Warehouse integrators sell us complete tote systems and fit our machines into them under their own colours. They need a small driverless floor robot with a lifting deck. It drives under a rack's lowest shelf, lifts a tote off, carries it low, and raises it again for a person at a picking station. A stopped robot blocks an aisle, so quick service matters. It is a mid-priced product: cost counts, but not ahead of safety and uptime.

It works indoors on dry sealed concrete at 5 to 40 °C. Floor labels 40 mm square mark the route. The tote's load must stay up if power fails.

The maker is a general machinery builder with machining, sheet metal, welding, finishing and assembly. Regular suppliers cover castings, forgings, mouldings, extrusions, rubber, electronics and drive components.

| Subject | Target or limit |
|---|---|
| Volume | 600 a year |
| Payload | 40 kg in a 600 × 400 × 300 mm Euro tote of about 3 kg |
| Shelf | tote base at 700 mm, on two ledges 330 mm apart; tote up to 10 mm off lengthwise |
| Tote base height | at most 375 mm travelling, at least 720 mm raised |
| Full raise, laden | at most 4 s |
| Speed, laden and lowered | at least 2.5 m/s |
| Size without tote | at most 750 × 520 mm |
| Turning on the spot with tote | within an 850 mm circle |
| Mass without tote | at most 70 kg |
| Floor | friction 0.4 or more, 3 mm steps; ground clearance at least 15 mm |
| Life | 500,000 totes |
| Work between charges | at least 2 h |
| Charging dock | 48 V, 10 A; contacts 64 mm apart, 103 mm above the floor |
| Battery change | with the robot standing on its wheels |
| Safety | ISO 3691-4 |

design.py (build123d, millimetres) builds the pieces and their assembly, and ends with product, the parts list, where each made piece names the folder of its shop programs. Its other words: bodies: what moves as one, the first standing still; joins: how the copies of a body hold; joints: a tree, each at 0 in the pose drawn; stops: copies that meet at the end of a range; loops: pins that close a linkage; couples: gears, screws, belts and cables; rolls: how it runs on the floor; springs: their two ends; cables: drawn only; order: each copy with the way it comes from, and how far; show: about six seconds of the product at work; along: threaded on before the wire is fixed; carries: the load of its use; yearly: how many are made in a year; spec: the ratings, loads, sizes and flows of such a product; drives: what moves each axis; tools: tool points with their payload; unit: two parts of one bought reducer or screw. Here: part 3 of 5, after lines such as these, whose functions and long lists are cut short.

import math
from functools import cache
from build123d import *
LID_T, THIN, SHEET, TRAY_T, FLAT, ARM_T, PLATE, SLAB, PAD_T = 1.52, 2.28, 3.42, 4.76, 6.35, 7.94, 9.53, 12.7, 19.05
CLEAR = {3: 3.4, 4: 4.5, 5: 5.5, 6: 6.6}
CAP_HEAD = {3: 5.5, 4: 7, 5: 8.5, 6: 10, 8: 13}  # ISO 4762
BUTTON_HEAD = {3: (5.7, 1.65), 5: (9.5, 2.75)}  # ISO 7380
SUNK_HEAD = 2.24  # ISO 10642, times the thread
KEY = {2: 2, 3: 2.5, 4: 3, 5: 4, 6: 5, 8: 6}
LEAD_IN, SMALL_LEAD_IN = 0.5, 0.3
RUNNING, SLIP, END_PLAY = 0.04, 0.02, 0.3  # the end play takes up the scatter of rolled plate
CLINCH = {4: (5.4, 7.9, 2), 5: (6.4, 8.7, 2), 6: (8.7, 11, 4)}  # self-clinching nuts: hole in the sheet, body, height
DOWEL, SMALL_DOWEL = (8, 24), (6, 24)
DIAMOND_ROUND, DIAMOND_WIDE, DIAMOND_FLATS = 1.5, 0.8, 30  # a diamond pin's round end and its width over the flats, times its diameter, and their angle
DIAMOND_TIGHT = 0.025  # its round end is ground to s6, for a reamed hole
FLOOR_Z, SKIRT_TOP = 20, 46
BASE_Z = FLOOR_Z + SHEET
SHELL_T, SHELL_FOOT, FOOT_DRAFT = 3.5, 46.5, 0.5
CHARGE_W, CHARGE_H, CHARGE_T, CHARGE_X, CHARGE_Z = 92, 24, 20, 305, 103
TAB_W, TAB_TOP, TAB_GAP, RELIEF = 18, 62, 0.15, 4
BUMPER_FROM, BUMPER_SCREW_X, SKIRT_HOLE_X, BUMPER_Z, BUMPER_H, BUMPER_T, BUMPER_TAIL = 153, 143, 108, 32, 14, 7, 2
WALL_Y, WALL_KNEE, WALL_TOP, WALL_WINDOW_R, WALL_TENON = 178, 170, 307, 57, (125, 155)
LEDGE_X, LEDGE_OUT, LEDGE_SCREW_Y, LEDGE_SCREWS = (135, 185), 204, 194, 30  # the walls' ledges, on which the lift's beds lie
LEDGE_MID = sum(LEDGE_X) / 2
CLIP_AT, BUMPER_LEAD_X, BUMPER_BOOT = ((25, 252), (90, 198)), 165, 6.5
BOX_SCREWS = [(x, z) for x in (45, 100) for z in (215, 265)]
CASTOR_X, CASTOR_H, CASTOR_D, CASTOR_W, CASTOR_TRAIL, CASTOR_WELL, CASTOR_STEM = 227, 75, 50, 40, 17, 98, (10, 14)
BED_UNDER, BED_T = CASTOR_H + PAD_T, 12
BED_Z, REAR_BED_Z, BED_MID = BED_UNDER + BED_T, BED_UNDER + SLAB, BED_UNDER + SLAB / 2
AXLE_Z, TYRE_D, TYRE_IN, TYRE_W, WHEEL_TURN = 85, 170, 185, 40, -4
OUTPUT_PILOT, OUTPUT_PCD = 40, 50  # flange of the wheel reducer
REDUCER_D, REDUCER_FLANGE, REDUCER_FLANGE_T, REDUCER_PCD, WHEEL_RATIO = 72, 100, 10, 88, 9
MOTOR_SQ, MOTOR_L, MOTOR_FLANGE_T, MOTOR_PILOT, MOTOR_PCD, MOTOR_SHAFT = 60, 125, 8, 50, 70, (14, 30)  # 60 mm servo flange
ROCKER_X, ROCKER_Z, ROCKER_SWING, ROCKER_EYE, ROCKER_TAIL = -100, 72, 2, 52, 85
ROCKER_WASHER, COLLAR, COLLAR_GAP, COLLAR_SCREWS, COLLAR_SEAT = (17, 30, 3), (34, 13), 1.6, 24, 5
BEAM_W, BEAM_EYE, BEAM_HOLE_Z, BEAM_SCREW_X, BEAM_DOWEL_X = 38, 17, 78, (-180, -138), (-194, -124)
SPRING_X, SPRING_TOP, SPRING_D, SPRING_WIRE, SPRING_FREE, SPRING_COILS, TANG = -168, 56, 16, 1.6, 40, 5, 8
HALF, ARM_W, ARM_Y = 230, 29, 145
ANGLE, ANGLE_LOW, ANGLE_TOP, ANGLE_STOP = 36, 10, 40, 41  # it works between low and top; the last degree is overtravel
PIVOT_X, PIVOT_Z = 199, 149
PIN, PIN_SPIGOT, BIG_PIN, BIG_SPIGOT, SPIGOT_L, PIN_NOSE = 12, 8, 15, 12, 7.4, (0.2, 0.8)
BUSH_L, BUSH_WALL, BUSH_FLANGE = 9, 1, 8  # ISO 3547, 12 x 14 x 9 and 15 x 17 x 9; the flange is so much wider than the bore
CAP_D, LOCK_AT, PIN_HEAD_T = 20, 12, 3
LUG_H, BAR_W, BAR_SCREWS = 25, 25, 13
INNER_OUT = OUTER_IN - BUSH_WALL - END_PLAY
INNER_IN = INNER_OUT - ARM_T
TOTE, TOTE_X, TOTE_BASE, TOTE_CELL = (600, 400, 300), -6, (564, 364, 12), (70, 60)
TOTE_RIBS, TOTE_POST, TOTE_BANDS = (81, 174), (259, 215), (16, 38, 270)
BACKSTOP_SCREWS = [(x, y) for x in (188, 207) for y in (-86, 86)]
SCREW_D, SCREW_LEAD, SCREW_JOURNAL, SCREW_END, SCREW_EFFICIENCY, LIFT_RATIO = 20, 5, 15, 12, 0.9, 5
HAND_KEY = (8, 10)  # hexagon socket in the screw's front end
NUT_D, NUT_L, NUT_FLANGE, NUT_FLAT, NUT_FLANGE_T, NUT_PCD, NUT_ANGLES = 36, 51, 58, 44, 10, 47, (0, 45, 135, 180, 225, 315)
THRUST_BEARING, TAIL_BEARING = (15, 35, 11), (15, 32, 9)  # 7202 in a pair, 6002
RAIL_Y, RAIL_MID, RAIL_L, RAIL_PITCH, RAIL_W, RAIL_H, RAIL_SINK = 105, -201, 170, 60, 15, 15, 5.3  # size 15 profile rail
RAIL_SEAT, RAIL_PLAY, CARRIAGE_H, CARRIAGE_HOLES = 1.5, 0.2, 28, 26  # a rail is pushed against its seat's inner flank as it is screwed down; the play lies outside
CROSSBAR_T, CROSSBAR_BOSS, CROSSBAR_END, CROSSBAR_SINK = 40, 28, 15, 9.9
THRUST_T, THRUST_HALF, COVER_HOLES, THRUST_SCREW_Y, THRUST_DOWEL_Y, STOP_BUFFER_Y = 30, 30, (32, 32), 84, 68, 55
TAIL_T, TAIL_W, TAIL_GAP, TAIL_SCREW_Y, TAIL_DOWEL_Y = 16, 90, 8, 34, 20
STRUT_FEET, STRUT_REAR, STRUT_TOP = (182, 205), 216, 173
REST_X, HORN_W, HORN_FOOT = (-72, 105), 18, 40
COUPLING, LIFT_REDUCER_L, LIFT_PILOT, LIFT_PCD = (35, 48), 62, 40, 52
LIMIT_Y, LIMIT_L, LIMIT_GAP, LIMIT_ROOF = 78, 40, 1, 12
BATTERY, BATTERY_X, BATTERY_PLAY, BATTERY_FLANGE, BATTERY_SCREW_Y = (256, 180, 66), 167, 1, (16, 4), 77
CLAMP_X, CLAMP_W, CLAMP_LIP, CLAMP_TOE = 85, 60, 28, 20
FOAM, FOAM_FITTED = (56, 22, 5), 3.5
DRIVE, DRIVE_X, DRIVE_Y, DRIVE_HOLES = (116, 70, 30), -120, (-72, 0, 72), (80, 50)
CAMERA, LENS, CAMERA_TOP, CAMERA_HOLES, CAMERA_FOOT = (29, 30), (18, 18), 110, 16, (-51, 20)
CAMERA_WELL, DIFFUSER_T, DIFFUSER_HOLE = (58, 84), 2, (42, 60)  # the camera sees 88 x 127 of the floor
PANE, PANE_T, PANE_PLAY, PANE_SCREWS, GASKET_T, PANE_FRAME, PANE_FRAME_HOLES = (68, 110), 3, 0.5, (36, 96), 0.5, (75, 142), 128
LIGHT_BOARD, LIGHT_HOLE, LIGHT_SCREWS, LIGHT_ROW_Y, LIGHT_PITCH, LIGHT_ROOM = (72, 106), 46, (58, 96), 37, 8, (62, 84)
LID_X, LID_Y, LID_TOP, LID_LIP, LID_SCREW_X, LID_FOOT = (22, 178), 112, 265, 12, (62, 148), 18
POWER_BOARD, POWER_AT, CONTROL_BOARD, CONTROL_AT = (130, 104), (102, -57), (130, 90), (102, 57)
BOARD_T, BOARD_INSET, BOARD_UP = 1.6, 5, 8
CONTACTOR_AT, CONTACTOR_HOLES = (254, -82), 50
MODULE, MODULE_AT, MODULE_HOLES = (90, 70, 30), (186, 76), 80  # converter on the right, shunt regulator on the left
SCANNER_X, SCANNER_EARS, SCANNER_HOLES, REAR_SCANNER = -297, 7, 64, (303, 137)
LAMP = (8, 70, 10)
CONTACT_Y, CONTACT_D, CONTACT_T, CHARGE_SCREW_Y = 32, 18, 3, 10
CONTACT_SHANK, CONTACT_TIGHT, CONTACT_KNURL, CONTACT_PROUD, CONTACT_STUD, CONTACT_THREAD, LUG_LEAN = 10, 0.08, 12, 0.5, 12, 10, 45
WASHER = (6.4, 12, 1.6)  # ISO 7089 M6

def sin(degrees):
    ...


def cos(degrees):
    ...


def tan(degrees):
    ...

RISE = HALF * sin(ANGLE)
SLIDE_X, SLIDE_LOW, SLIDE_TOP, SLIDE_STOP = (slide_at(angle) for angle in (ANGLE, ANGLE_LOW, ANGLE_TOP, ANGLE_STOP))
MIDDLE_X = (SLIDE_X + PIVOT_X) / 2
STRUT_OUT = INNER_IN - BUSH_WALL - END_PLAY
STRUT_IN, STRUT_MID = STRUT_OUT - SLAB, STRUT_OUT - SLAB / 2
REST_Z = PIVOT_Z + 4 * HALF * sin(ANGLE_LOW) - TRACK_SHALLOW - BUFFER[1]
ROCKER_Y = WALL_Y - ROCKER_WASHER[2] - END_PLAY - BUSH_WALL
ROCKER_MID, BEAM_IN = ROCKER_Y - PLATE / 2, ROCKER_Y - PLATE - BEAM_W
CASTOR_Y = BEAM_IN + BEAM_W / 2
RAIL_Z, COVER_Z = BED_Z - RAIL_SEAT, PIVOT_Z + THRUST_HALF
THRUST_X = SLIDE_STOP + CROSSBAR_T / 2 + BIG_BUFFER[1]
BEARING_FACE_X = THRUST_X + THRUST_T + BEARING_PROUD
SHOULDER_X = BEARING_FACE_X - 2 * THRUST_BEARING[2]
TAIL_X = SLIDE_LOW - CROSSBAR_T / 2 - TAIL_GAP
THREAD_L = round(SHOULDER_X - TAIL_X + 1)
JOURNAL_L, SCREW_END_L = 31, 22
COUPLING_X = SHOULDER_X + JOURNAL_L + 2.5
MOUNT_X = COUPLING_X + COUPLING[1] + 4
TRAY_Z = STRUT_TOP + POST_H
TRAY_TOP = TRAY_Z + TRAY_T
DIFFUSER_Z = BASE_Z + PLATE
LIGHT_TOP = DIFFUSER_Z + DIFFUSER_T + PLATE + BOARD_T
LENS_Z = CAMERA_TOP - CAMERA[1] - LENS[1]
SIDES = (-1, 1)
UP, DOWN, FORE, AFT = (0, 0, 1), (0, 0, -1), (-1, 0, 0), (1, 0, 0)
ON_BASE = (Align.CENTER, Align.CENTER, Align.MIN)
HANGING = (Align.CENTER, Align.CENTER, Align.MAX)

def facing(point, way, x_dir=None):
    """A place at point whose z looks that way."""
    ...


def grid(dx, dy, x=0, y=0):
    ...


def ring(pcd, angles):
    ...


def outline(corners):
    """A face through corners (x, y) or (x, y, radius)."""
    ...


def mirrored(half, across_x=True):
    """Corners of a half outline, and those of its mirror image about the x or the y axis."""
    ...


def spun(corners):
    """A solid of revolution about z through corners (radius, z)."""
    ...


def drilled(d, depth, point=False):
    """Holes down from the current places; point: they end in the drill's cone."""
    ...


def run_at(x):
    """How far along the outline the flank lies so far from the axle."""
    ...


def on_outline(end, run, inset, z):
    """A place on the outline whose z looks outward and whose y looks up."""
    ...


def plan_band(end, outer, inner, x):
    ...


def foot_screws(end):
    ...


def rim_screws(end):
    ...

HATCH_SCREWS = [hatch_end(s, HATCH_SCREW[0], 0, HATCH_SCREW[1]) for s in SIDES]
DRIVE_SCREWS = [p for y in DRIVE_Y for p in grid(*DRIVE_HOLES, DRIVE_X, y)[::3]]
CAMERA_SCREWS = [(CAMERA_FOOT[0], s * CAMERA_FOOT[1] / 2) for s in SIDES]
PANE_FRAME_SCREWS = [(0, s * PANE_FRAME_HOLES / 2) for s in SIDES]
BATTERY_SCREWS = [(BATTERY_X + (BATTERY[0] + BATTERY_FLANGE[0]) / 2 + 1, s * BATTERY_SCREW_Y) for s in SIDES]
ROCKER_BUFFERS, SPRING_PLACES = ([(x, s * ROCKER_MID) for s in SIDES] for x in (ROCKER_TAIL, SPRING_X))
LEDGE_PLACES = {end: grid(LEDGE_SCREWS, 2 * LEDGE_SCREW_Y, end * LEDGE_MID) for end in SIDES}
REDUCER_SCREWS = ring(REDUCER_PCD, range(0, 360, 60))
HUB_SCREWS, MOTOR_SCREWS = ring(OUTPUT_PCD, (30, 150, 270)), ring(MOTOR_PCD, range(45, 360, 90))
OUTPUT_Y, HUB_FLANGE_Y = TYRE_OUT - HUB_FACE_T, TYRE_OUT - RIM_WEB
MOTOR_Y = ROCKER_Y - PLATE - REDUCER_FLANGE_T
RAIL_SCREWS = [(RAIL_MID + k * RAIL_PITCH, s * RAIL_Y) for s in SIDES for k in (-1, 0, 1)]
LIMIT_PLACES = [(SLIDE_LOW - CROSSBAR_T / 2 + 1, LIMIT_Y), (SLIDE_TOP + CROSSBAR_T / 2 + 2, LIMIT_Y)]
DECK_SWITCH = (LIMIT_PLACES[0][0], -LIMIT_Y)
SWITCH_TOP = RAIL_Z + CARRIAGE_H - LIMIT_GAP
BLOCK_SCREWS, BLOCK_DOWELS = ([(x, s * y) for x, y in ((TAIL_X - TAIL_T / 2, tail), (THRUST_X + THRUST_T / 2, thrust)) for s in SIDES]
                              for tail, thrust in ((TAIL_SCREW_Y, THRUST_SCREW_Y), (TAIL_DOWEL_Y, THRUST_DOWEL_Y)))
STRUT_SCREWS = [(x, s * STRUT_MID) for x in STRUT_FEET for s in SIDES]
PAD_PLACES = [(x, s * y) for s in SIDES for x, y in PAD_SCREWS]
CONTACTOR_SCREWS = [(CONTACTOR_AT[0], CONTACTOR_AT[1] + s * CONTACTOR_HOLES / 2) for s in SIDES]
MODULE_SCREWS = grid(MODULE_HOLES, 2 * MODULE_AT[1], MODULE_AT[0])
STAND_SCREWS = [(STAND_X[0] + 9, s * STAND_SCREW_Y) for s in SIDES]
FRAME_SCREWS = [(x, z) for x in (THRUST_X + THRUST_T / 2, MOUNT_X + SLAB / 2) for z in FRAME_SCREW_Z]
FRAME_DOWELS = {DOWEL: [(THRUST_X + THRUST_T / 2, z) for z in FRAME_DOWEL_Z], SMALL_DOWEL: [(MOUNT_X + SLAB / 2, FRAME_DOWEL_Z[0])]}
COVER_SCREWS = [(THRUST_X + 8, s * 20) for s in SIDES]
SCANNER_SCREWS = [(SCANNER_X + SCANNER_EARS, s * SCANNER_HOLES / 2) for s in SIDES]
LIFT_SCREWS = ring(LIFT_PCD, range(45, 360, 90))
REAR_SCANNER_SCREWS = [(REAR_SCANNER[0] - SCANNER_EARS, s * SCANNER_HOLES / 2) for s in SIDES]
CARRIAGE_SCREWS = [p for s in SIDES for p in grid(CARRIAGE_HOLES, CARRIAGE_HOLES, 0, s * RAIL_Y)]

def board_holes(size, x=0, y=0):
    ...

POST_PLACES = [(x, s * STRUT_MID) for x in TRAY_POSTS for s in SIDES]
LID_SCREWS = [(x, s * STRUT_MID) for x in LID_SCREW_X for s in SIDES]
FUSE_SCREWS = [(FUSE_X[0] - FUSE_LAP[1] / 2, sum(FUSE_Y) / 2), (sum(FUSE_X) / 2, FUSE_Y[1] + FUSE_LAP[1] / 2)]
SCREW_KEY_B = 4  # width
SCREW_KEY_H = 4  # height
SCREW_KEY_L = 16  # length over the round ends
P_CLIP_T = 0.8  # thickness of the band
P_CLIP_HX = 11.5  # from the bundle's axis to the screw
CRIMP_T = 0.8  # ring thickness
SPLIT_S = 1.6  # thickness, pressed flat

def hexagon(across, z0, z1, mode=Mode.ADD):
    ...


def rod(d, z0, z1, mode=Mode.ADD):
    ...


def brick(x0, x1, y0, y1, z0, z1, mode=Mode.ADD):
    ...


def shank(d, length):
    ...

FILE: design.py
def make_cap_screw(d, length):
    r = CAP_HEAD[d] / 2
    with BuildPart() as screw:
        add(spun(shank(d, length) + [(d / 2, 0), (r, 0), (r, 0.9 * d), (r - 0.1 * d, d), (0, d)]))
        hexagon(KEY[d], 0.45 * d, d, Mode.SUBTRACT)
    return screw.part


def make_button_screw(d, length):
    r, h = BUTTON_HEAD[d][0] / 2, BUTTON_HEAD[d][1]
    with BuildPart() as screw:
        add(spun(shank(d, length) + [(d / 2, 0), (r, 0), (r, 0.15 * h), (0.7 * r, h, r / 2), (0, h)]))
        hexagon(KEY[d - 1], 0.35 * h, h, Mode.SUBTRACT)
    return screw.part


def make_sunk_screw(d, length):
    r = SUNK_HEAD * d / 2
    with BuildPart() as screw:
        add(spun(shank(d, length) + [(d / 2, d / 2 - r), (r, 0), (0, 0)]))
        hexagon(KEY[d - 1], -0.4 * d, 0, Mode.SUBTRACT)
    return screw.part


def make_nut(d, across, height):
    with BuildPart() as nut:
        hexagon(across, 0, height)
        Hole(d / 2)
    return nut.part


def make_clinch_nut(d):
    hole, body, height = CLINCH[d]
    with BuildPart() as nut:
        add(spun([(d / 2, -0.9), (hole / 2, -0.9), (hole / 2, 0), (body / 2, 0), (body / 2, height), (d / 2, height)]))
    return nut.part


def make_washer(bore, outside, t):
    with BuildPart() as washer:
        rod(outside, 0, t)
        Hole(bore / 2)
    return washer.part


def make_dowel(d, length):
    r = d / 2
    with BuildPart() as dowel:
        add(spun([(0, 0), (r - 0.4, 0), (r, 1.2), (r, length - 1.2), (r - 0.4, length), (0, length)]))
    return dowel.part


def make_diamond_pin(d, length):
    """Its upper end is round, and pressed in. The rest bears on two lands across y, and lets its hole lie 0.08 off either way along x."""
    r, land, relieved, wide = (d + DIAMOND_TIGHT) / 2, (d - RUNNING) / 2, length - DIAMOND_ROUND * d, DIAMOND_WIDE * d / 2
    with BuildPart() as pin:
        add(spun([(0, 0), (land - 0.4, 0), (land, 1.2), (land, relieved), (r, relieved + LEAD_IN), (r, length - 1.2), (r - 0.4, length), (0, length)]))
        with BuildSketch():
            Circle(d)
            add(outline([(wide, 0), (0, wide / tan(DIAMOND_FLATS)), (-wide, 0), (0, -wide / tan(DIAMOND_FLATS))]), mode=Mode.SUBTRACT)
        extrude(amount=relieved, mode=Mode.SUBTRACT)
    return pin.part


COLLAR_HOLES = [(s * COLLAR_SCREWS / 2, 0) for s in SIDES]


def collar_half(way, hole):
    """Half of a two-piece clamp collar about y, drawn shut on the rockers' pin."""
    with BuildPart() as half:
        with BuildSketch(Plane.XZ):
            Circle(COLLAR[0] / 2)
            Circle((BIG_PIN - RUNNING) / 2, mode=Mode.SUBTRACT)
        extrude(amount=COLLAR[1] / 2, both=True)
        split(bisect_by=Plane((0, 0, way * COLLAR_GAP / 2), z_dir=(0, 0, way)))
        with Locations(*COLLAR_HOLES):
            rod(hole, -COLLAR[0], COLLAR[0], Mode.SUBTRACT)
            rod(CAP_HEAD[5] + 0.5, COLLAR_SEAT, COLLAR[0], Mode.SUBTRACT)
    return half.part


def make_collar():
    return collar_half(-1, 5)


def make_collar_cap():
    return collar_half(1, CLEAR[5])


def make_buffer(d, height, thread, stud):
    with BuildPart() as buffer:
        add(spun(shank(thread, stud) + [(thread / 2, 0), (d / 2, 0), (d / 2 - 0.5, height, 1), (0, height)]))
    return buffer.part


def make_bush(bore):
    r, out, flange, low = bore / 2, bore / 2 + BUSH_WALL, (bore + BUSH_FLANGE) / 2, BUSH_WALL - BUSH_L + 0.1
    with BuildPart() as bush:
        add(spun([(r, low), (out - 0.2, low), (out, low + 0.6), (out, 0), (flange, 0), (flange, BUSH_WALL), (r, BUSH_WALL, 0.5)]))
    return bush.part


def make_inner_ring(bore, outside, width):
    return make_washer(bore, bore + 0.32 * (outside - bore), width)


def make_outer_ring(bore, outside, width):
    return make_washer(bore + 0.32 * (outside - bore) + 0.6, outside, width)


def shaft_key(d, z0, z1, mode=Mode.ADD):
    """A parallel key to DIN 6885, or its keyway."""
    w, room = (4 if d <= 12 else 5), 0.02 * (mode == Mode.SUBTRACT)
    brick(0, d / 2 + 0.4 * w + room, -w / 2 - room, w / 2 + room, z0, z1, mode)


MOTOR_PLUGS = {"power": -62, "encoder": -86}


def make_servo_motor_case():
    """Flange on z = 0; brake and encoder lie in the tail, the plugs stand on -x."""
    half, tail = MOTOR_SQ / 2, 28 - MOTOR_L
    with BuildPart() as case:
        with BuildSketch():
            RectangleRounded(MOTOR_SQ, MOTOR_SQ, 3)
        extrude(amount=tail)
        with BuildSketch(Plane.XY.offset(-MOTOR_FLANGE_T)):
            with Locations(*grid(MOTOR_SQ, MOTOR_SQ)):
                RectangleRounded(22, 22, 5)
        extrude(amount=tail, mode=Mode.SUBTRACT)
        with BuildSketch(Plane.XY.offset(tail)):
            RectangleRounded(52, 52, 16)
        extrude(amount=-MOTOR_L - tail)
        rod(MOTOR_PILOT, 0, 3)
        rod(MOTOR_SHAFT[0] + 0.2, tail, 3, Mode.SUBTRACT)
        rod(31, -71, -14, Mode.SUBTRACT)
        with Locations(*MOTOR_SCREWS):
            drilled(CLEAR[5], MOTOR_FLANGE_T)
        for z in MOTOR_PLUGS.values():
            brick(-half - 10, -half, -9, 9, z - 8, z + 8)
    return case.part


def make_servo_motor_rotor():
    d, length = MOTOR_SHAFT
    with BuildPart() as rotor:
        rod(d, 28.2 - MOTOR_L, length)
        rod(30, -70, -15)
        shaft_key(d, 8, length - 2)
    return rotor.part


def make_reducer_input():
    """Slit, keyed clamp hub and sun pinion; the motor's flange lies on z = 0."""
    d, length = MOTOR_SHAFT
    with BuildPart() as sun:
        rod(28, 5, length + 3)
        rod(10, length + 3, length + 12)
        rod(d, 5, length + 0.5, Mode.SUBTRACT)
        shaft_key(d, 5, length, Mode.SUBTRACT)
        brick(-14, 0, -0.5, 0.5, 5, 18, Mode.SUBTRACT)
    return sun.part


def make_wheel_reducer_housing():
    """The motor's flange lies on z = 0. The preloaded pair of bearings in its nose takes the wheel's 400 N and 35 N m."""
    end = OUTPUT_Y - 10.5 - MOTOR_Y
    with BuildPart() as housing:
        rod(REDUCER_FLANGE, 0, REDUCER_FLANGE_T)
        rod(REDUCER_D, 0, end)
        for d, z0, z1 in ((MOTOR_PILOT + 0.03, 0, 3.5), (28.4, 0, end), (44.2, 34, end)):
            rod(d, z0, z1, Mode.SUBTRACT)
        for d, places in ((CLEAR[5], REDUCER_SCREWS), (5, MOTOR_SCREWS)):
            with Locations(*places):
                rod(d, 0, REDUCER_FLANGE_T, Mode.SUBTRACT)
    return housing.part


def make_wheel_reducer_output():
    face = OUTPUT_Y - MOTOR_Y
    with BuildPart() as output:
        rod(44, 34.2, face - 10)
        rod(REDUCER_D - 8, face - 10, face)
        rod(OUTPUT_PILOT, face, face + 2.5)
        rod(10.4, 34, 43, Mode.SUBTRACT)
        with Locations(*HUB_SCREWS):
            rod(6, face - 10, face, Mode.SUBTRACT)
    return output.part


def make_lift_reducer_housing():
    """The motor's flange lies on z = 0."""
    with BuildPart() as housing:
        with BuildSketch():
            RectangleRounded(MOTOR_SQ, MOTOR_SQ, 3)
        extrude(amount=REDUCER_FLANGE_T + 2)
        rod(MOTOR_SQ, 0, LIFT_REDUCER_L)
        rod(LIFT_PILOT, 0, LIFT_REDUCER_L + 3)
        for d, z0, z1 in ((MOTOR_PILOT + 0.03, 0, 3.5), (28.4, 0, 34), (36.2, 34, 55), (14.2, 0, LIFT_REDUCER_L + 3)):
            rod(d, z0, z1, Mode.SUBTRACT)
        with Locations(*MOTOR_SCREWS):
            rod(5, 0, REDUCER_FLANGE_T + 2, Mode.SUBTRACT)
        with Locations(*LIFT_SCREWS):
            rod(5, LIFT_REDUCER_L - 10, LIFT_REDUCER_L, Mode.SUBTRACT)
    return housing.part


def make_lift_reducer_output():
    with BuildPart() as output:
        rod(36, 34.2, 54.8)
        rod(14, 54, LIFT_REDUCER_L + 34)
        rod(10.4, 34, 43, Mode.SUBTRACT)
        shaft_key(14, LIFT_REDUCER_L + 18, LIFT_REDUCER_L + 33)
    return output.part


def make_coupling():
    """The screw enters at z = 0."""
    d, length = COUPLING
    with BuildPart() as coupling:
        for size, z0, z1 in ((d, 0, 18), (d - 2, 18, length - 18), (d, length - 18, length)):
            rod(size, z0, z1)
        for bore, z0, z1 in ((SCREW_END, 0, 21), (14, length - 20, length)):
            rod(bore, z0, z1, Mode.SUBTRACT)
            shaft_key(bore, z0, z1, Mode.SUBTRACT)
    return coupling.part


SCREW_KEYWAY = facing((SCREW_END / 2 - 2.5, 0, JOURNAL_L + SCREW_END_L - 9), AFT, UP)  # DIN 6885


def make_ball_screw():
    """The shoulder lies on z = 0, the drive end toward +z.

    With the front shell off, a hexagon key in the other end winds a dead lift up or down: 13 N m slip the motor's brake, which holds again wherever the key stops."""
    r, j, tail = SCREW_D / 2, SCREW_JOURNAL / 2, -THREAD_L - TAIL_BEARING[2]
    with BuildPart() as screw:
        add(spun([(0, tail - 4), (j - 0.5, tail - 4), (j, tail - 3.5), (j, tail - 1.1), (j - 0.35, tail - 1.1), (j - 0.35, tail), (j, tail), (j, -THREAD_L),
                  (r - 0.5, -THREAD_L), (r, 0.5 - THREAD_L), (r, -0.5), (r - 0.5, 0), (j, 0), (j, JOURNAL_L), (SCREW_END / 2, JOURNAL_L),
                  (SCREW_END / 2, JOURNAL_L + SCREW_END_L), (0, JOURNAL_L + SCREW_END_L)]))
        with BuildSketch(Plane(SCREW_KEYWAY)):
            SlotOverall(SCREW_KEY_L, SCREW_KEY_B)
        extrude(amount=SCREW_KEY_H, mode=Mode.SUBTRACT)
        hexagon(HAND_KEY[0], tail - 4, tail - 4 + HAND_KEY[1], Mode.SUBTRACT)
    return screw.part


def make_ball_nut():
    """The flange's seating face lies on z = 0."""
    with BuildPart() as nut:
        rod(NUT_FLANGE, 0, NUT_FLANGE_T)
        Box(NUT_FLANGE, NUT_FLAT, 2 * NUT_L, mode=Mode.INTERSECT)
        rod(NUT_D, NUT_FLANGE_T - NUT_L, 0)
        Hole(SCREW_D / 2 + 0.2)
        with Locations(*ring(NUT_PCD, NUT_ANGLES)):
            rod(CLEAR[6], 0, NUT_FLANGE_T, Mode.SUBTRACT)
        for z in (NUT_FLANGE_T - NUT_L, NUT_FLANGE_T - 1):  # wipers
            rod(SCREW_D + 8, z, z + 1, Mode.SUBTRACT)
    return nut.part


def make_lock_nut():
    with BuildPart() as nut:
        add(spun([(SCREW_JOURNAL / 2, 0), (10.5, 0), (12.5, 1.2), (12.5, 5), (SCREW_JOURNAL / 2, 5)]))
        with PolarLocations(12.5, 4):
            Box(4, 4, 12, mode=Mode.SUBTRACT)
    return nut.part


def rail_bar(length, play):
    w, waist, h = RAIL_W / 2 + play, RAIL_W / 2 - 2 + play, RAIL_H
    half = [(w, -play), (w, 0.45 * h), (waist, 0.58 * h), (waist, 0.68 * h), (w, 0.8 * h), (w, h + play)]
    return Solid.extrude(Plane.YZ.offset(-length / 2) * outline(mirrored(half, across_x=False)), (length, 0, 0))


def make_rail():
    with BuildPart() as rail:
        add(rail_bar(RAIL_L, 0))
        with Locations(*[(k * RAIL_PITCH, 0, RAIL_H) for k in (-1, 0, 1)]):
            drilled(CLEAR[4], RAIL_H)
            drilled(7.5, RAIL_SINK)
    return rail.part


def make_carriage():
    with BuildPart() as carriage:
        brick(-19.7, 19.7, -17, 17, 4.3, CARRIAGE_H)
        brick(-30.7, 30.7, -16.5, 16.5, 4.3, CARRIAGE_H - 1)
        add(rail_bar(70, 0.05), mode=Mode.SUBTRACT)
        with Locations(*grid(CARRIAGE_HOLES, CARRIAGE_HOLES)):
            rod(4, CARRIAGE_H - 5, CARRIAGE_H, Mode.SUBTRACT)
    return carriage.part


def make_castor_plate():
    """Top race, with its hexagon and threaded stem."""
    with BuildPart() as plate:
        rod(CASTOR_STEM[0], 0, CASTOR_STEM[1])
        hexagon(24, -5, 0)
        rod(40, -11, -5)
        rod(12, -16, -11)
    return plate.part


CASTOR_AXLE = (CASTOR_TRAIL, 0, CASTOR_D / 2 - CASTOR_H)


def make_castor_fork():
    x, _, z = CASTOR_AXLE
    with BuildPart() as fork:
        rod(40, -17, -11.05)
        with BuildSketch(Plane.XZ):
            add(outline([(-14, -17), (x - 10, z - 12, 8), (x + 13, z - 12, 10), (x + 1, -17)]))
            with Locations((x, z)):
                Circle(5.05, mode=Mode.SUBTRACT)
        extrude(amount=3.8, both=True)
        rod(12.1, -16.2, -11, Mode.SUBTRACT)
    return fork.part


def make_castor_wheels():
    r, w = CASTOR_D / 2, CASTOR_W / 2
    with BuildPart() as wheels:
        with Locations(facing(CASTOR_AXLE, (0, 1, 0))):
            add(spun(mirrored([(0, w - 1), (r - 8, w - 1), (r - 8, w), (r, w, 3), (r, 4, 3), (5, 4)])))
    return wheels.part


BATTERY_PLUGS, BATTERY_PLUG_TOP = {"power": -59, "data": 59}, 55

def make_battery():
    """Its handle, its two plugs and the flange that holds it down are on its rear face."""
    x, y, z = BATTERY
    with BuildPart() as battery:
        Box(x, y, z, align=ON_BASE)
        fillet(battery.edges().filter_by(Axis.Z), 6)
        chamfer(battery.edges().group_by(Axis.Z)[-1], 3)
        brick(x / 2, x / 2 + BATTERY_FLANGE[0], 6 - y / 2, y / 2 - 6, 0, BATTERY_FLANGE[1])
        brick(x / 2, x / 2 + 23, -44, 44, 28, 38)
        brick(x / 2, x / 2 + 18, -39, 39, 28, 38, Mode.SUBTRACT)
        for at in BATTERY_PLUGS.values():
            brick(x / 2, x / 2 + 12, at - 10, at + 10, BATTERY_PLUG_TOP - 20, BATTERY_PLUG_TOP)
        with Locations(*[(at - BATTERY_X, side) for at, side in BATTERY_SCREWS]):
            rod(CLEAR[4], 0, BATTERY_FLANGE[1], Mode.SUBTRACT)
    return battery.part


def make_foam_pad():
    with BuildPart() as pad:
        Box(*FOAM, align=HANGING)
    return pad.part


DRIVE_PLUGS, DRIVE_PLUG_X = {"supply": -24, "motor": -8, "encoder": 8, "bus": 24}, 5


def make_servo_drive():
    x, y, z = DRIVE
    with BuildPart() as drive:
        Box(x, y, 3, align=ON_BASE)
        Box(x - 20, y, z, align=ON_BASE)
        with Locations(*grid(*DRIVE_HOLES)[::3]):
            rod(4, 0, 8, Mode.SUBTRACT)
        for at in DRIVE_PLUGS.values():
            brick(DRIVE_PLUG_X - 18, DRIVE_PLUG_X, at - 6, at + 6, z, z + 9)
    return drive.part


def make_camera():
    """Hangs from z = 0 and looks down."""
    side, height = CAMERA
    with BuildPart() as camera:
        Box(side, side, height, align=HANGING)
        rod(LENS[0], -height - LENS[1], -height)
        rod(12, -height - LENS[1], 2 - height - LENS[1], Mode.SUBTRACT)
        brick(side / 2, side / 2 + 6, -5, 5, -20, -10)
        with Locations(*[(0, s * CAMERA_HOLES / 2) for s in SIDES]):
            rod(3, -5, 0, Mode.SUBTRACT)
    return camera.part


SCANNER_PLUG = (50, 43, 20)


def make_scanner():
    """The hood stands on the origin and looks toward -x; the case behind it has a plug on each side."""
    x, y, z = SCANNER_PLUG
    with BuildPart() as scanner:
        brick(28, 68, -35, 35, 0, 58)
        fillet(scanner.edges().filter_by(Axis.Z), 5)
        brick(0, 34, -SCANNER_HOLES / 2 - 6, SCANNER_HOLES / 2 + 6, 0, 3)
        brick(0, 30, -12, 12, 0, 22)
        add(spun([(0, 0), (25, 0), (25, 5), (21, 6), (24, 21), (25, 21), (25, 24, 1.5), (0, 24)]))
        brick(x - 7, x + 7, -y, y, z - 7, z + 7)
        with Locations(*[(SCANNER_EARS, s * SCANNER_HOLES / 2) for s in SIDES]):
            rod(CLEAR[4], 0, 3, Mode.SUBTRACT)
    return scanner.part


def make_signal_lamp():
    with BuildPart() as lamp:
        Box(*LAMP, align=(Align.MAX, Align.CENTER, Align.MAX))
        fillet(lamp.edges().group_by(Axis.X)[0], 2)
    return lamp.part


MODULE_PLUG_X, CONVERTER_PLUGS, SHUNT_PLUG = 6, {"in": -28, "out": -16}, 14


def finned_module(plugs):
    """A case that gives its heat to the rear bed, with plugs on its top."""
    x, y, z = MODULE
    with BuildPart() as module:
        Box(x, y, 3, align=ON_BASE)
        Box(x - 22, y, z, align=ON_BASE)
        with Locations(*[(at, 0, z) for at in (-28, -20, -12, -4, 18, 26)]):
            Box(4, y, 12, mode=Mode.SUBTRACT)
        for at in plugs:
            brick(MODULE_PLUG_X - 5, MODULE_PLUG_X + 5, at - 5, at + 5, z, z + 6)
        with Locations(*[(s * MODULE_HOLES / 2, 0) for s in SIDES]):
            rod(CLEAR[4], 0, 3, Mode.SUBTRACT)
    return module.part


def make_converter():
    return finned_module(CONVERTER_PLUGS.values())


def make_shunt_regulator():
    return finned_module([SHUNT_PLUG])


def wall_box(z0, z1):
    """A case on a wall's inner face, in the robot's x and z, with plugs at both ends."""
    x0, x1 = BOX_X
    with BuildPart() as box:
        with BuildSketch():
            add(outline([(x0, z0, 4), (x1, z0, 4), (x1, z1, 4), (x0, z1, 4)]))
        extrude(amount=BOX_DEEP)
        for z in BOX_PLUGS:
            brick(x0 - BOX_PLUG_L, x1 + BOX_PLUG_L, z - 5, z + 5, BOX_DEEP / 2 - 6, BOX_DEEP / 2 + 6)
        with Locations(*BOX_SCREWS):
            rod(4, 0, 7, Mode.SUBTRACT)
    return box.part


BOX_X, BOX_DEEP, BOX_PLUGS, BOX_PLUG_L = (32, 126), 24, (211, 226, 241, 256, 271), 12
ANTENNA_THREAD, ANTENNA_AT = (6.35, 0.7, 6), (BOX_X[1] + BOX_PLUG_L, BOX_PLUGS[4], BOX_DEEP / 2)  # SMA


def make_computer():
    with BuildPart() as computer:
        add(wall_box(203, 280))
        with Locations(facing(ANTENNA_AT, AFT)):
            drilled(ANTENNA_THREAD[0], ANTENNA_THREAD[2] + 1)
    return computer.part


def make_antenna():
    """Stands out behind the steel wall, where only the plastic shell covers it."""
    d, _, stud = ANTENNA_THREAD
    with BuildPart() as antenna:
        add(spun([(0, -stud), (d / 2, -stud), (d / 2, 0), (5, 0), (5, 20), (4, 80, 3), (0, 80)]))
    return antenna.part


def make_safety_relay():
    return mirror(wall_box(203, 280), Plane.XY)


CONTACTOR_H = 58


def make_contactor():
    """Its two studs lie under a cover."""
    with BuildPart() as contactor:
        with BuildSketch():
            SlotOverall(CONTACTOR_HOLES + 12, 16, rotation=90)
            with Locations(*[(0, s * CONTACTOR_HOLES / 2) for s in SIDES]):
                Circle(CLEAR[4] / 2, mode=Mode.SUBTRACT)
        extrude(amount=3)
        rod(39, 0, 46)
        brick(15, 25, -6, 6, 30, 40)  # coil plug
        brick(-9, 9, -16, 16, 46, CONTACTOR_H)
    return contactor.part


def make_limit_switch():
    with BuildPart() as switch:
        rod(8, -LIMIT_L, 0)
    return switch.part


KEY_RING, KEY_RING_WIRE, KEY_EYE = 22, 1.4, (5, 37)  # the eye's diameter, and its height above the panel


def make_key_ring():
    with BuildPart() as key_ring:
        Torus(KEY_RING / 2, KEY_RING_WIRE / 2)
    return key_ring.part


def make_spare_key():
    """Hangs by its eye, which lies on the origin."""
    with BuildPart() as key:
        with BuildSketch():
            add(outline(mirrored([(12, 5, 7), (12, -15, 7), (4, -15), (4, -38, 3)], across_x=False)))
            Circle(KEY_EYE[0] / 2, mode=Mode.SUBTRACT)
        extrude(amount=1, both=True)
    return key.part


def make_bumper():
    """Contact strip round the front skirt, with a flat tail for a screw at each end. Its lead leaves through a moulded boot."""
    with BuildPart() as bumper:
        extrude(Pos(0, 0, BUMPER_Z) * plan_band(-1, -BUMPER_T, 0, BUMPER_FROM), BUMPER_H / 2, both=True)
        extrude(Pos(0, 0, BUMPER_Z) * plan_band(-1, -BUMPER_TAIL, 0, BUMPER_SCREW_X - 7), BUMPER_H / 2 - 1, both=True)
        with Locations(*[on_outline(-1, s * run_at(BUMPER_SCREW_X), -BUMPER_TAIL, BUMPER_Z) for s in SIDES]):
            drilled(CLEAR[5], BUMPER_TAIL)
        with Locations(on_outline(-1, -run_at(BUMPER_LEAD_X), 0, BUMPER_Z)):
            rod(BUMPER_BOOT, -THIN - 0.5, 1)
    return bumper.part


def make_tote():
    """Euro stacking tote with ribbed walls, corner posts and a celled base."""
    length, width, height = TOTE
    base_l, base_w, base_h = TOTE_BASE
    post, post_h = TOTE_POST
    sole, waist, band = TOTE_BANDS
    rib, deep = 3, 14
    with BuildPart() as tote:
        with BuildSketch():
            RectangleRounded(base_l, base_w, 8)
        extrude(amount=base_h)
        with BuildSketch(Plane.XY.offset(base_h)):
            RectangleRounded(length, width, 10)
        extrude(amount=height - base_h)
        with BuildSketch(Plane.XY.offset(base_h + rib)):
            RectangleRounded(length - 2 * (deep + rib), width - 2 * (deep + rib), 6)
        extrude(amount=height, mode=Mode.SUBTRACT)
        with BuildSketch():
            with GridLocations(*TOTE_CELL, base_l // TOTE_CELL[0], base_w // TOTE_CELL[1]):
                Rectangle(TOTE_CELL[0] - 4, TOTE_CELL[1] - 4)
        extrude(amount=base_h, mode=Mode.SUBTRACT)
        for turn, half, wall, main, short in ((0, length / 2, width / 2, TOTE_RIBS[1:], TOTE_RIBS[:1]), (90, width / 2, length / 2, (74,), ())):
            edge = half - (length / 2 - post)
            tall = [-edge, *[-x for x in main], *main, edge]
            fine = sorted([0, *tall, *short, *[-x for x in short]])
            cells = [(a, b, z0, z1) for xs, z0, z1 in ((fine, sole, waist), (tall, waist, band), ([rib - half, *fine, half - rib], band, height - rib))
                     for a, b in zip(xs, xs[1:])]
            for flip in (0, 180):
                with Locations(Rot(0, 0, turn + flip)):
                    add([Pos(a + rib / 2, wall - deep, z0 + rib / 2) * Solid.make_box(b - a - rib, deep, z1 - z0 - rib) for a, b, z0, z1 in cells
                         if turn == 0 or max(abs(a), abs(b)) <= edge], mode=Mode.SUBTRACT)
                    if turn == 0:
                        for s in SIDES:  # the posts end under the rim, and each has a hole for a hook
                            brick(*sorted((s * (edge + rib / 2), s * (half - rib))), wall - deep, wall, post_h, band - rib / 2, Mode.SUBTRACT)
                        with Locations(*[facing((s * (half - 23), wall, post_h - 29), (0, 1, 0)) for s in SIDES]):
                            drilled(12, deep)
                    else:
                        brick(-55, 55, wall - deep - rib, wall, band - 45, band - 12, Mode.SUBTRACT)  # hand hole
    return tote.part


# ================================================================ where each copy goes, in the order of assembly
PLACES, BODIES, JOINS, ORDER, SCREWS = {}, {"chassis": []}, [], [], {}
HERE = Location()
SIDE_NAME = {-1: "left", 1: "right"}
DOWEL_NAMES = {DOWEL: ("Dowel", "Diamond pin"), SMALL_DOWEL: ("Small dowel", "Small diamond pin")}
CASTOR_NAME = {(end, side): f"{word} {name}" for end, word in ((-1, "front"), (1, "rear")) for side, name in SIDE_NAME.items()}


def copy_of(piece, place, body="chassis"):
    PLACES.setdefault(piece, []).append(place)
    name = f"{piece}-{len(PLACES[piece])}"
    BODIES.setdefault(body, []).append(name)
    return name


def step(steps, names, way=None, travel=40, path=None):
    """A step of the order: these copies come in together, from that way."""
    move = {"path": [list(p) for p in path]} if path else {"from": list(way), "travel": travel} if way and steps else {}
    steps.append({"put": list(names), **move})


def put(steps, piece, place, body="chassis", way=None, travel=40, path=None):
    """One copy; it comes from its own +z unless another way is given."""
    name = copy_of(piece, place, body)
    step(steps, [name], way or z_of(place), travel, path)
    return name


def put_all(steps, piece, places, body="chassis", travel=40):
    """Copies that come from their own +z; those from one way share a step."""
    ways = {}
    for place in places:
        ways.setdefault(z_of(place), []).append(copy_of(piece, place, body))
    for way, names in ways.items():
        step(steps, names, way, travel)
    return [name for names in ways.values() for name in names]


def put_group(steps, name, inner, way=None, travel=40, path=None):
    steps.append({"group": name, "steps": inner})
    steps.append({"put": ["@" + name], **({"path": [list(p) for p in path]} if path else {"from": list(way), "travel": travel})})


def screw_in(steps, kind, d, length, places, body="chassis", travel=0):
    piece = f"{kind} screw M{d}x{length}"
    SCREWS[piece] = {"Cap": "ISO4762", "Button": "ISO7380", "Sunk": "ISO10642"}[kind] + f" M{d}x{length}"
    return put_all(steps, piece, places, body, travel or length + 4)


def z_of(place, sign=1):
    return tuple(round(sign * v, 6) + 0.0 for v in Plane(place).z_dir)


def on_top(places, z):
    return [Pos(x, y, z) for x, y in places]


def from_below(places, z):
    return [facing((x, y, z), DOWN) for x, y in places]


def upright(x, y, z, angle=0):
    """For a plate drawn in the robot's x and z, turned up so far about y."""
    return Pos(x, y, z) * Rot(0, -angle, 0) * Rot(90, 0, 0)


def outward(side, x, y, z, angle=0):
    return facing((x, side * y, z), (0, side, 0), (cos(angle), 0, sin(angle)))


def along_screw(x, way=AFT):
    return facing((x, 0, PIVOT_Z), way)


def press_bush(steps, bore, place, body, seat_in):
    JOINS.append([put(steps, f"Bush {bore}", place, body, travel=15), seat_in, "press"])


def clinch(steps, d, places, sheet):
    """Self-clinching nuts, pressed into the face of a sheet at these places."""
    JOINS.extend([nut, sheet, "press"] for nut in put_all(steps, f"Clinch nut M{d}", places, travel=5))


def behind(place, depth):
    """So far under a place, and looking the other way."""
    return place * Pos(0, 0, -depth) * Rot(180, 0, 0)


def put_clip(place):
    step(ORDER, [copy_of("Cable clip band", place), copy_of("Cable clip liner", place)], z_of(place), 20)
    screw_in(ORDER, "Button", 5, 8, [place * Pos(P_CLIP_HX, 0, 2 * P_CLIP_T + 0.2)])


def press_dowels(steps, size, faces, into, body="chassis"):
    """A dowel, or the two that locate one piece, pressed in flush with these faces. The second is a diamond pin, turned to give way toward the first."""
    first, *rest = faces
    places = [first, *[facing(face.position, z_of(face), first.position - face.position) for face in rest]]
    for piece, place in zip(DOWEL_NAMES[size], places):
        JOINS.append([put(steps, piece, place * Pos(0, 0, -size[1]), body, travel=size[1] + 4), into, "press"])


def cap_pin(steps, side, x, y, z, body, angle=0, lock=False):
    """Cap and end screw on an arm's face; angle: the way from the pin to its locking screw."""
    face = outward(side, x, y, z, angle)
    put(steps, "Pivot cap", face, body, travel=15)
    screw_in(steps, "Sunk", 5, 16, [face * Pos(0, 0, TRAY_T)], body, 65)
    if lock:
        screw_in(steps, "Cap", 3, 6, [face * Pos(LOCK_AT, 0)], body)


def put_bearing(steps, name, place, inner_body, outer_body, way, travel):
    inner, outer = copy_of(f"{name} inner ring", place, inner_body), copy_of(f"{name} outer ring", place, outer_body)
    step(steps, [inner, outer], way, travel)
    return inner, outer


def put_motor(steps, motor, place, body, rotor_body, hub):
    case, rotor = copy_of(f"{motor} case", place, body), copy_of(f"{motor} rotor", place, rotor_body)
    step(steps, [case, rotor], z_of(place, -1), 50)
    JOINS.append([rotor, hub, "clamp"])
    screw_in(steps, "Cap", 5, 16, [place * facing((x, y, -MOTOR_FLANGE_T), DOWN) for x, y in MOTOR_SCREWS], body)


def put_castor(steps, end, side, body):
    place, name = Pos(end * CASTOR_X, side * CASTOR_Y, CASTOR_H), CASTOR_NAME[end, side]
    step(steps, [copy_of("Castor plate", place, body), copy_of("Castor fork", place, f"{name} fork"), copy_of("Castor wheels", place, f"{name} castor wheels")], DOWN, 80)


def put_board(steps, piece, place, holes, z):
    put_all(steps, "Board standoff", on_top(holes, z), travel=15)
    put(steps, piece, place, way=UP, travel=30)
    screw_in(steps, "Cap", 3, 6, on_top(holes, z + BOARD_UP + BOARD_T))


# Every screw goes in with medium threadlocker, but for those of the shells, which are plastic.
# ---------------------------------------------------------------- chassis: MIG stitch welds, the walls' tenons in their mortises; drilled in one jig and plated afterwards
base = put(ORDER, "Base plate", HERE)
walls = {side: put(ORDER, "Side wall", Pos(0, side * WALL_Y) * Rot(0, 0, 90 - 90 * side), travel=60) for side in SIDES}
skirts = [put(ORDER, piece, place, way=way, travel=250) for piece, place, way in (
    ("Front skirt", HERE, FORE), ("Rear skirt", HERE, AFT), ("Rear skirt", Pos(0, 0, FLOOR_Z + SKIRT_TOP) * Rot(180, 0, 0), AFT))]
clamps = {side: put(ORDER, "Battery clamp", Pos(CLAMP_X, 0, BASE_Z) * Rot(0, 0, 90 - 90 * side), travel=120) for side in SIDES}
JOINS += [[piece, base, "weld"] for piece in (*walls.values(), *skirts, *clamps.values())]
for side in SIDES:  # the rockers' thrust washers are tacked to the walls
    JOINS.append([put(ORDER, "Thrust washer", outward(-side, ROCKER_X, -WALL_Y, ROCKER_Z), travel=20), walls[side], "weld"])
BUMPER_SCREWS = [on_outline(-1, s * run_at(BUMPER_SCREW_X), -BUMPER_TAIL, BUMPER_Z) for s in SIDES]
CLIPS = {side: [facing((-x, side * WALL_Y, z - P_CLIP_HX), (0, -side, 0), UP) for x, z in places] for side, places in ((-1, CLIP_AT), (1, CLIP_AT[:1]))}
clinch(ORDER, 5, [behind(screw, SHELL_T + TAB_GAP + SHEET) for end in SIDES for screw in foot_screws(end)], base)
clinch(ORDER, 4, [behind(screw, 2 * SHEET) for screw in HATCH_SCREWS], base)
clinch(ORDER, 5, [behind(screw, BUMPER_TAIL + THIN) for screw in BUMPER_SCREWS], skirts[0])
for k, side in enumerate(SIDES):
    clinch(ORDER, 5, [behind(rim_screws(end)[k], SHELL_T + TAB_GAP + SHEET) for end in SIDES] + [behind(clip * Pos(P_CLIP_HX, 0), SHEET) for clip in CLIPS[side]], walls[side])
    clinch(ORDER, 6, from_below([place for end in SIDES for place in LEDGE_PLACES[end][k::2]], BED_UNDER - SHEET), walls[side])
    pad = put(ORDER, "Foam pad", Pos(CLAMP_X, side * (BATTERY[1] - CLAMP_LIP) / 2, BASE_Z + BATTERY[2] + FOAM_FITTED), way=DOWN, travel=20)
    JOINS.append([pad, clamps[side], "glue"])
steps = []
put(steps, "Pane frame", Pos(0, 0, BASE_Z))
put(steps, "Diffuser", Pos(0, 0, DIFFUSER_Z))
put(steps, "Light frame", Pos(0, 0, DIFFUSER_Z + DIFFUSER_T))
put(steps, "Light board", facing((0, 0, LIGHT_TOP), DOWN), way=UP)
screw_in(steps, "Cap", 3, 20, on_top(grid(*LIGHT_SCREWS), LIGHT_TOP))
put(steps, "Pane gasket", facing((0, 0, BASE_Z), DOWN))
put(steps, "Camera pane", Pos(0, 0, FLOOR_Z), way=DOWN)
screw_in(steps, "Button", 3, 8, from_below(grid(*PANE_SCREWS), FLOOR_Z))
put_group(ORDER, "floor light", steps, UP, 120)
screw_in(ORDER, "Sunk", 4, 10, from_below(PANE_FRAME_SCREWS, FLOOR_Z))
LOWER_STOPS = put_all(ORDER, "Buffer", on_top(ROCKER_BUFFERS, BASE_Z), travel=15)
put_all(ORDER, "Buffer", on_top(SPRING_PLACES, BASE_Z), travel=15)  # they centre the springs
put_all(ORDER, "Rocker spring", on_top(SPRING_PLACES, BASE_Z), travel=15)

# ---------------------------------------------------------------- a drive and a front castor on each rocker
# Each comes down inboard, goes out through the wall's window with its tang above the free spring, and sinks onto that with 33 N.
# A jig holds the reducers' flanges at the axle's height until the pin is through; a tapered nose, screwed into the pin's thread, leads it.
for side in SIDES:
    name, steps = SIDE_NAME[side], []
    body, axis, inward = f"{name} rocker", outward(side, 0, 0, AXLE_Z), (0, -side, 0)
    wheel, flange = axis * Rot(0, 0, WHEEL_TURN), axis * Pos(0, 0, MOTOR_Y)
    rocker = put(steps, "Rocker", upright(0, side * ROCKER_MID, 0), body)
    press_bush(steps, BIG_PIN, outward(side, ROCKER_X, ROCKER_Y, ROCKER_Z), body, rocker)
    press_dowels(steps, SMALL_DOWEL, [outward(side, x, ROCKER_Y, BEAM_HOLE_Z) for x in BEAM_DOWEL_X[::-1]], rocker, body)
    beam = put(steps, "Castor beam", upright(0, side * CASTOR_Y, 0), body, inward, 20)
    screw_in(steps, "Cap", 6, 45, [outward(-side, x, -BEAM_IN, BEAM_HOLE_Z) for x in BEAM_SCREW_X], body)
    press_bush(steps, BIG_PIN, outward(-side, ROCKER_X, -BEAM_IN, ROCKER_Z), body, beam)
    sun = copy_of("Wheel reducer input", flange, f"{name} rotor")
    step(steps, [copy_of("Wheel reducer housing", flange, body), copy_of("Wheel reducer output", wheel * Pos(0, 0, MOTOR_Y), f"{name} wheel"), sun], inward, 70)
    screw_in(steps, "Cap", 5, 20, [flange * facing((x, y, 0), DOWN) for x, y in REDUCER_SCREWS], body)
    put_motor(steps, "Servo motor", flange, body, f"{name} rotor", sun)
    put_group(ORDER, f"{name} drive", steps, path=[(0, 0, SPRING_FREE + BASE_Z - SPRING_TOP + TANG + 2), (0, -side * 40, 0), (0, 0, 330)])
put_all(ORDER, "Servo drive", [Pos(DRIVE_X, y, BASE_Z) for y in DRIVE_Y], travel=120)
screw_in(ORDER, "Sunk", 4, 10, from_below(DRIVE_SCREWS, FLOOR_Z))
rocker_pin = put(ORDER, "Rocker pin", outward(-1, ROCKER_X, 0, ROCKER_Z), way=(0, 1, 0), travel=370)
cap_pin(ORDER, -1, ROCKER_X, WALL_Y + SHEET, ROCKER_Z, "chassis")
for side in SIDES:
    collar = Pos(ROCKER_X, side * (BEAM_IN - BUSH_WALL - END_PLAY - COLLAR[1] / 2), ROCKER_Z)
    halves = put(ORDER, "Collar", collar, path=[(0, 0, -10), (30, 0, 0), (0, 0, 300)]), put(ORDER, "Collar cap", collar, travel=300)
    JOINS += [[half, rocker_pin, "clamp"] for half in halves]
    screw_in(ORDER, "Cap", 5, 12, [collar * place for place in on_top(COLLAR_HOLES, COLLAR_SEAT)])
    put_castor(ORDER, -1, side, f"{SIDE_NAME[side]} rocker")

# ---------------------------------------------------------------- the floor camera, and the clips on the walls
steps = []
clinch(steps, 4, on_top(CAMERA_SCREWS, BASE_Z + THIN), put(steps, "Camera bracket", HERE))
camera = put(steps, "Floor camera", Pos(0, 0, CAMERA_TOP), way=DOWN, travel=20)
screw_in(steps, "Cap", 3, 6, on_top([(0, s * CAMERA_HOLES / 2) for s in SIDES], CAMERA_TOP + THIN))
JOINS.append([put(steps, "Lens boot", Pos(0, 0, LENS_Z), way=DOWN, travel=20), camera, "press"])
put_group(ORDER, "camera", steps, UP, 120)
screw_in(ORDER, "Sunk", 4, 10, from_below(CAMERA_SCREWS, FLOOR_Z))
for clip in CLIPS[-1] + CLIPS[1]:
    put_clip(clip)

# ---------------------------------------------------------------- the lift, built on the bench: first its screw, on the front bed
lift = []
put(lift, "Thrust beam", along_screw(THRUST_X))
TOP_STOPS = put_all(lift, "Large buffer", [facing((THRUST_X, s * STOP_BUFFER_Y, PIVOT_Z), FORE) for s in SIDES], travel=20)
thrust_rings = [put_bearing(lift, "Thrust bearing", along_screw(SHOULDER_X + k * THRUST_BEARING[2]), "screw", "chassis", AFT, 40) for k in range(2)]
steps = []
crossbar = put(steps, "Crossbar", along_screw(SLIDE_X), "slide")
for side in SIDES:
    press_bush(steps, BIG_PIN, outward(side, SLIDE_X, INNER_OUT, PIVOT_Z), "slide", crossbar)
ball_screw, nut_face = copy_of("Ball screw", along_screw(SHOULDER_X), "screw"), along_screw(SLIDE_X + CROSSBAR_T / 2)
step(steps, [ball_screw, copy_of("Ball nut", nut_face, "slide")], AFT, 190)
put_group(lift, "screw and crossbar", steps, FORE, 100)
JOINS += [[inner, ball_screw, "press"] for inner, _ in thrust_rings]
put(lift, "Lock nut", along_screw(BEARING_FACE_X), "screw")
put(lift, "Bearing cover", along_screw(BEARING_FACE_X))
screw_in(lift, "Cap", 4, 20, [along_screw(BEARING_FACE_X + PLATE) * Pos(x, y) for x, y in grid(*COVER_HOLES)])
tail_rings = put_bearing(lift, "Tail bearing", along_screw(SHOULDER_X - THREAD_L, FORE), "screw", "chassis", FORE, 30)
JOINS.append([tail_rings[0], ball_screw, "press"])
JOINS.append([put(lift, "Circlip", along_screw(SHOULDER_X - THREAD_L - TAIL_BEARING[2] - 0.05, FORE), "screw", travel=15), ball_screw, "snap"])
tail_block = put(lift, "Tail block", along_screw(TAIL_X - TAIL_T), way=FORE)
steps = []
bed = put(steps, "Front bed", Pos(0, 0, BED_UNDER))
for faces in (from_below(BLOCK_DOWELS[:2], BED_UNDER), from_below(BLOCK_DOWELS[2:], BED_UNDER), [Pos(-LEDGE_MID, LEDGE_SCREW_Y, BED_Z)]):
    press_dowels(steps, SMALL_DOWEL, faces, bed)
put_all(steps, "Rail", [Pos(RAIL_MID, s * RAIL_Y, RAIL_Z) for s in SIDES])
screw_in(steps, "Cap", 4, 20, on_top(RAIL_SCREWS, RAIL_Z + RAIL_H - RAIL_SINK))
step(steps, [copy_of("Carriage", Pos(SLIDE_X, s * RAIL_Y, RAIL_Z), "slide") for s in SIDES], AFT, 140)
put_all(steps, "Limit switch", on_top(LIMIT_PLACES, SWITCH_TOP), travel=60)
put(steps, "Deck switch", Pos(*DECK_SWITCH, SWITCH_TOP), travel=60)
put_all(steps, "Switch nut", on_top([*LIMIT_PLACES, DECK_SWITCH], BED_Z))
put_group(lift, "front bed", steps, DOWN, 80)
screw_in(lift, "Cap", 6, 25, from_below(BLOCK_SCREWS, BED_UNDER))
screw_in(lift, "Cap", 4, 25, [Pos(SLIDE_X + x, y, PIVOT_Z + CROSSBAR_END - CROSSBAR_SINK) for x, y in CARRIAGE_SCREWS], "slide")
screw_in(lift, "Cap", 6, 25, [nut_face * Pos(x, y, NUT_FLANGE_T) for x, y in ring(NUT_PCD, NUT_ANGLES)], "slide", 26)
put(lift, "Screw cover", Pos(0, 0, COVER_Z))
screw_in(lift, "Cap", 4, 10, on_top(COVER_SCREWS, COVER_Z + THIN))
put(lift, "Scanner", Pos(SCANNER_X, 0, COVER_Z + THIN))
screw_in(lift, "Cap", 4, 16, on_top(SCANNER_SCREWS, COVER_Z + THIN + 3))
JOINS.append([put(lift, "Signal lamp", Pos(TAIL_X - TAIL_T, 0, COVER_Z - 1), way=FORE, travel=20), tail_block, "glue"])

# ---------------------------------------------------------------- then its motor, struts and rear bed
put(lift, "Parallel key", along_screw(SHOULDER_X) * SCREW_KEYWAY, "screw", travel=20)
coupling = put(lift, "Coupling", along_screw(COUPLING_X), "screw")
steps, flange = [], along_screw(MOUNT_X + SLAB + LIFT_REDUCER_L, FORE)
put(steps, "Motor mount", along_screw(MOUNT_X + SLAB / 2))
sun, output = copy_of("Lift reducer input", flange, "lift rotor"), copy_of("Lift reducer output", flange * Rot(0, 0, 180), "screw")
step(steps, [copy_of("Lift reducer housing", flange), output, sun], AFT, 50)
screw_in(steps, "Cap", 5, 20, [along_screw(MOUNT_X, FORE) * Pos(x, y) for x, y in LIFT_SCREWS])
put_motor(steps, "Lift motor", flange, "chassis", "lift rotor", sun)
put_group(lift, "lift motor", steps, AFT, 40)
JOINS += [[coupling, ball_screw, "clamp"], [coupling, output, "clamp"]]
for side in SIDES:
    strut = put(lift, "Lift strut", upright(0, side * STRUT_MID, 0), way=(0, side, 0), travel=30)
    for size, places in FRAME_DOWELS.items():
        press_dowels(lift, size, [outward(side, x, STRUT_OUT, z) for x, z in places], strut)
    screw_in(lift, "Cap", 6, 25, [outward(side, x, STRUT_OUT, z) for x, z in FRAME_SCREWS])
    press_bush(lift, BIG_PIN, outward(side, PIVOT_X, STRUT_OUT, PIVOT_Z), "chassis", strut)
RESTS = put_all(lift, "Buffer", [Pos(x, s * STRUT_MID, REST_Z) for x in REST_X for s in SIDES], travel=15)
steps, charge = [], facing((CHARGE_X, 0, CHARGE_Z), AFT)
bed = put(steps, "Rear bed", Pos(0, 0, BED_UNDER))
press_dowels(steps, SMALL_DOWEL, [Pos(LEDGE_MID, LEDGE_SCREW_Y, REAR_BED_Z)], bed)
UPPER_STOPS = put_all(steps, "Buffer", from_below(ROCKER_BUFFERS, BED_UNDER), travel=15)
for place in (Pos(0, 0, CASTOR_H), facing((0, 0, BED_UNDER), DOWN)):
    put(steps, "Castor pad", place, way=DOWN)
screw_in(steps, "Cap", 6, 25, on_top(PAD_PLACES, REAR_BED_Z))
for side in SIDES:
    put_castor(steps, 1, side, "chassis")
for piece, place in (("Contactor", CONTACTOR_AT), ("Converter", MODULE_AT), ("Shunt regulator", (MODULE_AT[0], -MODULE_AT[1]))):
    put(steps, piece, Pos(*place, REAR_BED_Z))
screw_in(steps, "Cap", 4, 12, on_top(CONTACTOR_SCREWS + MODULE_SCREWS, REAR_BED_Z + 3))
contacts = []
block = put(contacts, "Charge block", charge)
JOINS += [[contact, block, "press"] for contact in put_all(contacts, "Charge contact", [charge * Pos(s * CONTACT_Y, 0, CHARGE_T) for s in SIDES])]
CHARGE_LUGS = {s: charge * facing((s * CONTACT_Y, 0, -CONTACT_PROUD), DOWN, (-s * sin(LUG_LEAN), cos(LUG_LEAN), 0)) for s in SIDES}
for lug in CHARGE_LUGS.values():
    step(contacts, [copy_of("Ring lug", lug), copy_of("Ring lug sleeve", lug)], FORE, 15)
for piece, z in (("Washer", 0), ("Spring washer", WASHER[2]), ("Nut", WASHER[2] + SPLIT_S)):
    put_all(contacts, piece, [lug * Pos(0, 0, CRIMP_T + z) for lug in CHARGE_LUGS.values()], travel=15)
put_group(steps, "charge contacts", contacts, AFT, 30)
screw_in(steps, "Cap", 5, 25, [charge * Pos(s * CHARGE_SCREW_Y, BED_MID - CHARGE_Z, CHARGE_T - 6) for s in SIDES])
stand = []
clinch(stand, 4, from_below(REAR_SCANNER_SCREWS, REAR_SCANNER[1] - SHEET), put(stand, "Scanner stand", HERE))
put_group(steps, "scanner stand", stand, UP)
screw_in(steps, "Cap", 5, 12, on_top(STAND_SCREWS, REAR_BED_Z + SHEET))
put(steps, "Scanner", Pos(REAR_SCANNER[0], 0, REAR_SCANNER[1]) * Rot(0, 0, 180))
screw_in(steps, "Cap", 4, 10, on_top(REAR_SCANNER_SCREWS, REAR_SCANNER[1] + 3))
put_group(lift, "rear bed", steps, DOWN, 160)
screw_in(lift, "Cap", 6, 25, from_below(STRUT_SCREWS, BED_UNDER))

# ---------------------------------------------------------------- boards, their lid and the backstop
put_all(lift, "Tray standoff", on_top(POST_PLACES, STRUT_TOP), travel=15)
steps = []
clinch(steps, 5, from_below(BACKSTOP_SCREWS + LID_SCREWS, TRAY_Z), put(steps, "Board tray", Pos(0, 0, TRAY_Z)))
put_group(lift, "board tray", steps, UP, 120)
screw_in(lift, "Button", 5, 10, on_top(POST_PLACES, TRAY_TOP))
put(lift, "Backstop", HERE, travel=70)
screw_in(lift, "Button", 5, 10, on_top(BACKSTOP_SCREWS, TRAY_TOP + THIN))
for piece, size, at in (("Power board", POWER_BOARD, POWER_AT), ("Control board", CONTROL_BOARD, CONTROL_AT)):
    put_board(lift, piece, Pos(*at, TRAY_TOP + BOARD_UP), board_holes(size, *at), TRAY_TOP)
steps = []
clinch(steps, 4, from_below(FUSE_SCREWS, LID_TOP - LID_T), put(steps, "Board lid", HERE))
put_group(lift, "board lid", steps, UP, 140)
screw_in(lift, "Button", 5, 10, on_top(LID_SCREWS, TRAY_TOP + LID_T))
put(lift, "Fuse cover", Pos(0, 0, LID_TOP))
screw_in(lift, "Cap", 4, 8, on_top(FUSE_SCREWS, LID_TOP + LID_T))

# ---------------------------------------------------------------- lower tier of the scissor
LOWER_Z, KNEE_Z, UPPER_Z = (PIVOT_Z + k * RISE for k in (1, 2, 3))
OUTER_MID, INNER_MID = ARM_Y - ARM_T / 2, INNER_OUT - ARM_T / 2
for side in SIDES:
    steps = []
    arm = put(steps, "Lower inner arm", upright(MIDDLE_X, side * INNER_MID, LOWER_Z, -ANGLE), "lower inner arms")
    press_bush(steps, BIG_PIN, outward(side, MIDDLE_X, INNER_OUT, LOWER_Z), "lower inner arms", arm)
    press_bush(steps, BIG_PIN, outward(side, SLIDE_X, INNER_OUT, KNEE_Z), "lower inner arms", arm)
    put(steps, "Foot pin", outward(side, PIVOT_X, INNER_IN, PIVOT_Z), "lower inner arms", (0, -side, 0), 15)
    cap_pin(steps, side, PIVOT_X, INNER_OUT, PIVOT_Z, "lower inner arms", 180 - ANGLE)
    put_group(lift, f"{SIDE_NAME[side]} lower inner arm", steps, (0, side, 0), 60)
lugs = Pos(MIDDLE_X, 0, LOWER_Z) * Rot(0, ANGLE, 0) * Pos(0, 0, LUG_H)
put(lift, "Tie bar", lugs, "lower inner arms")
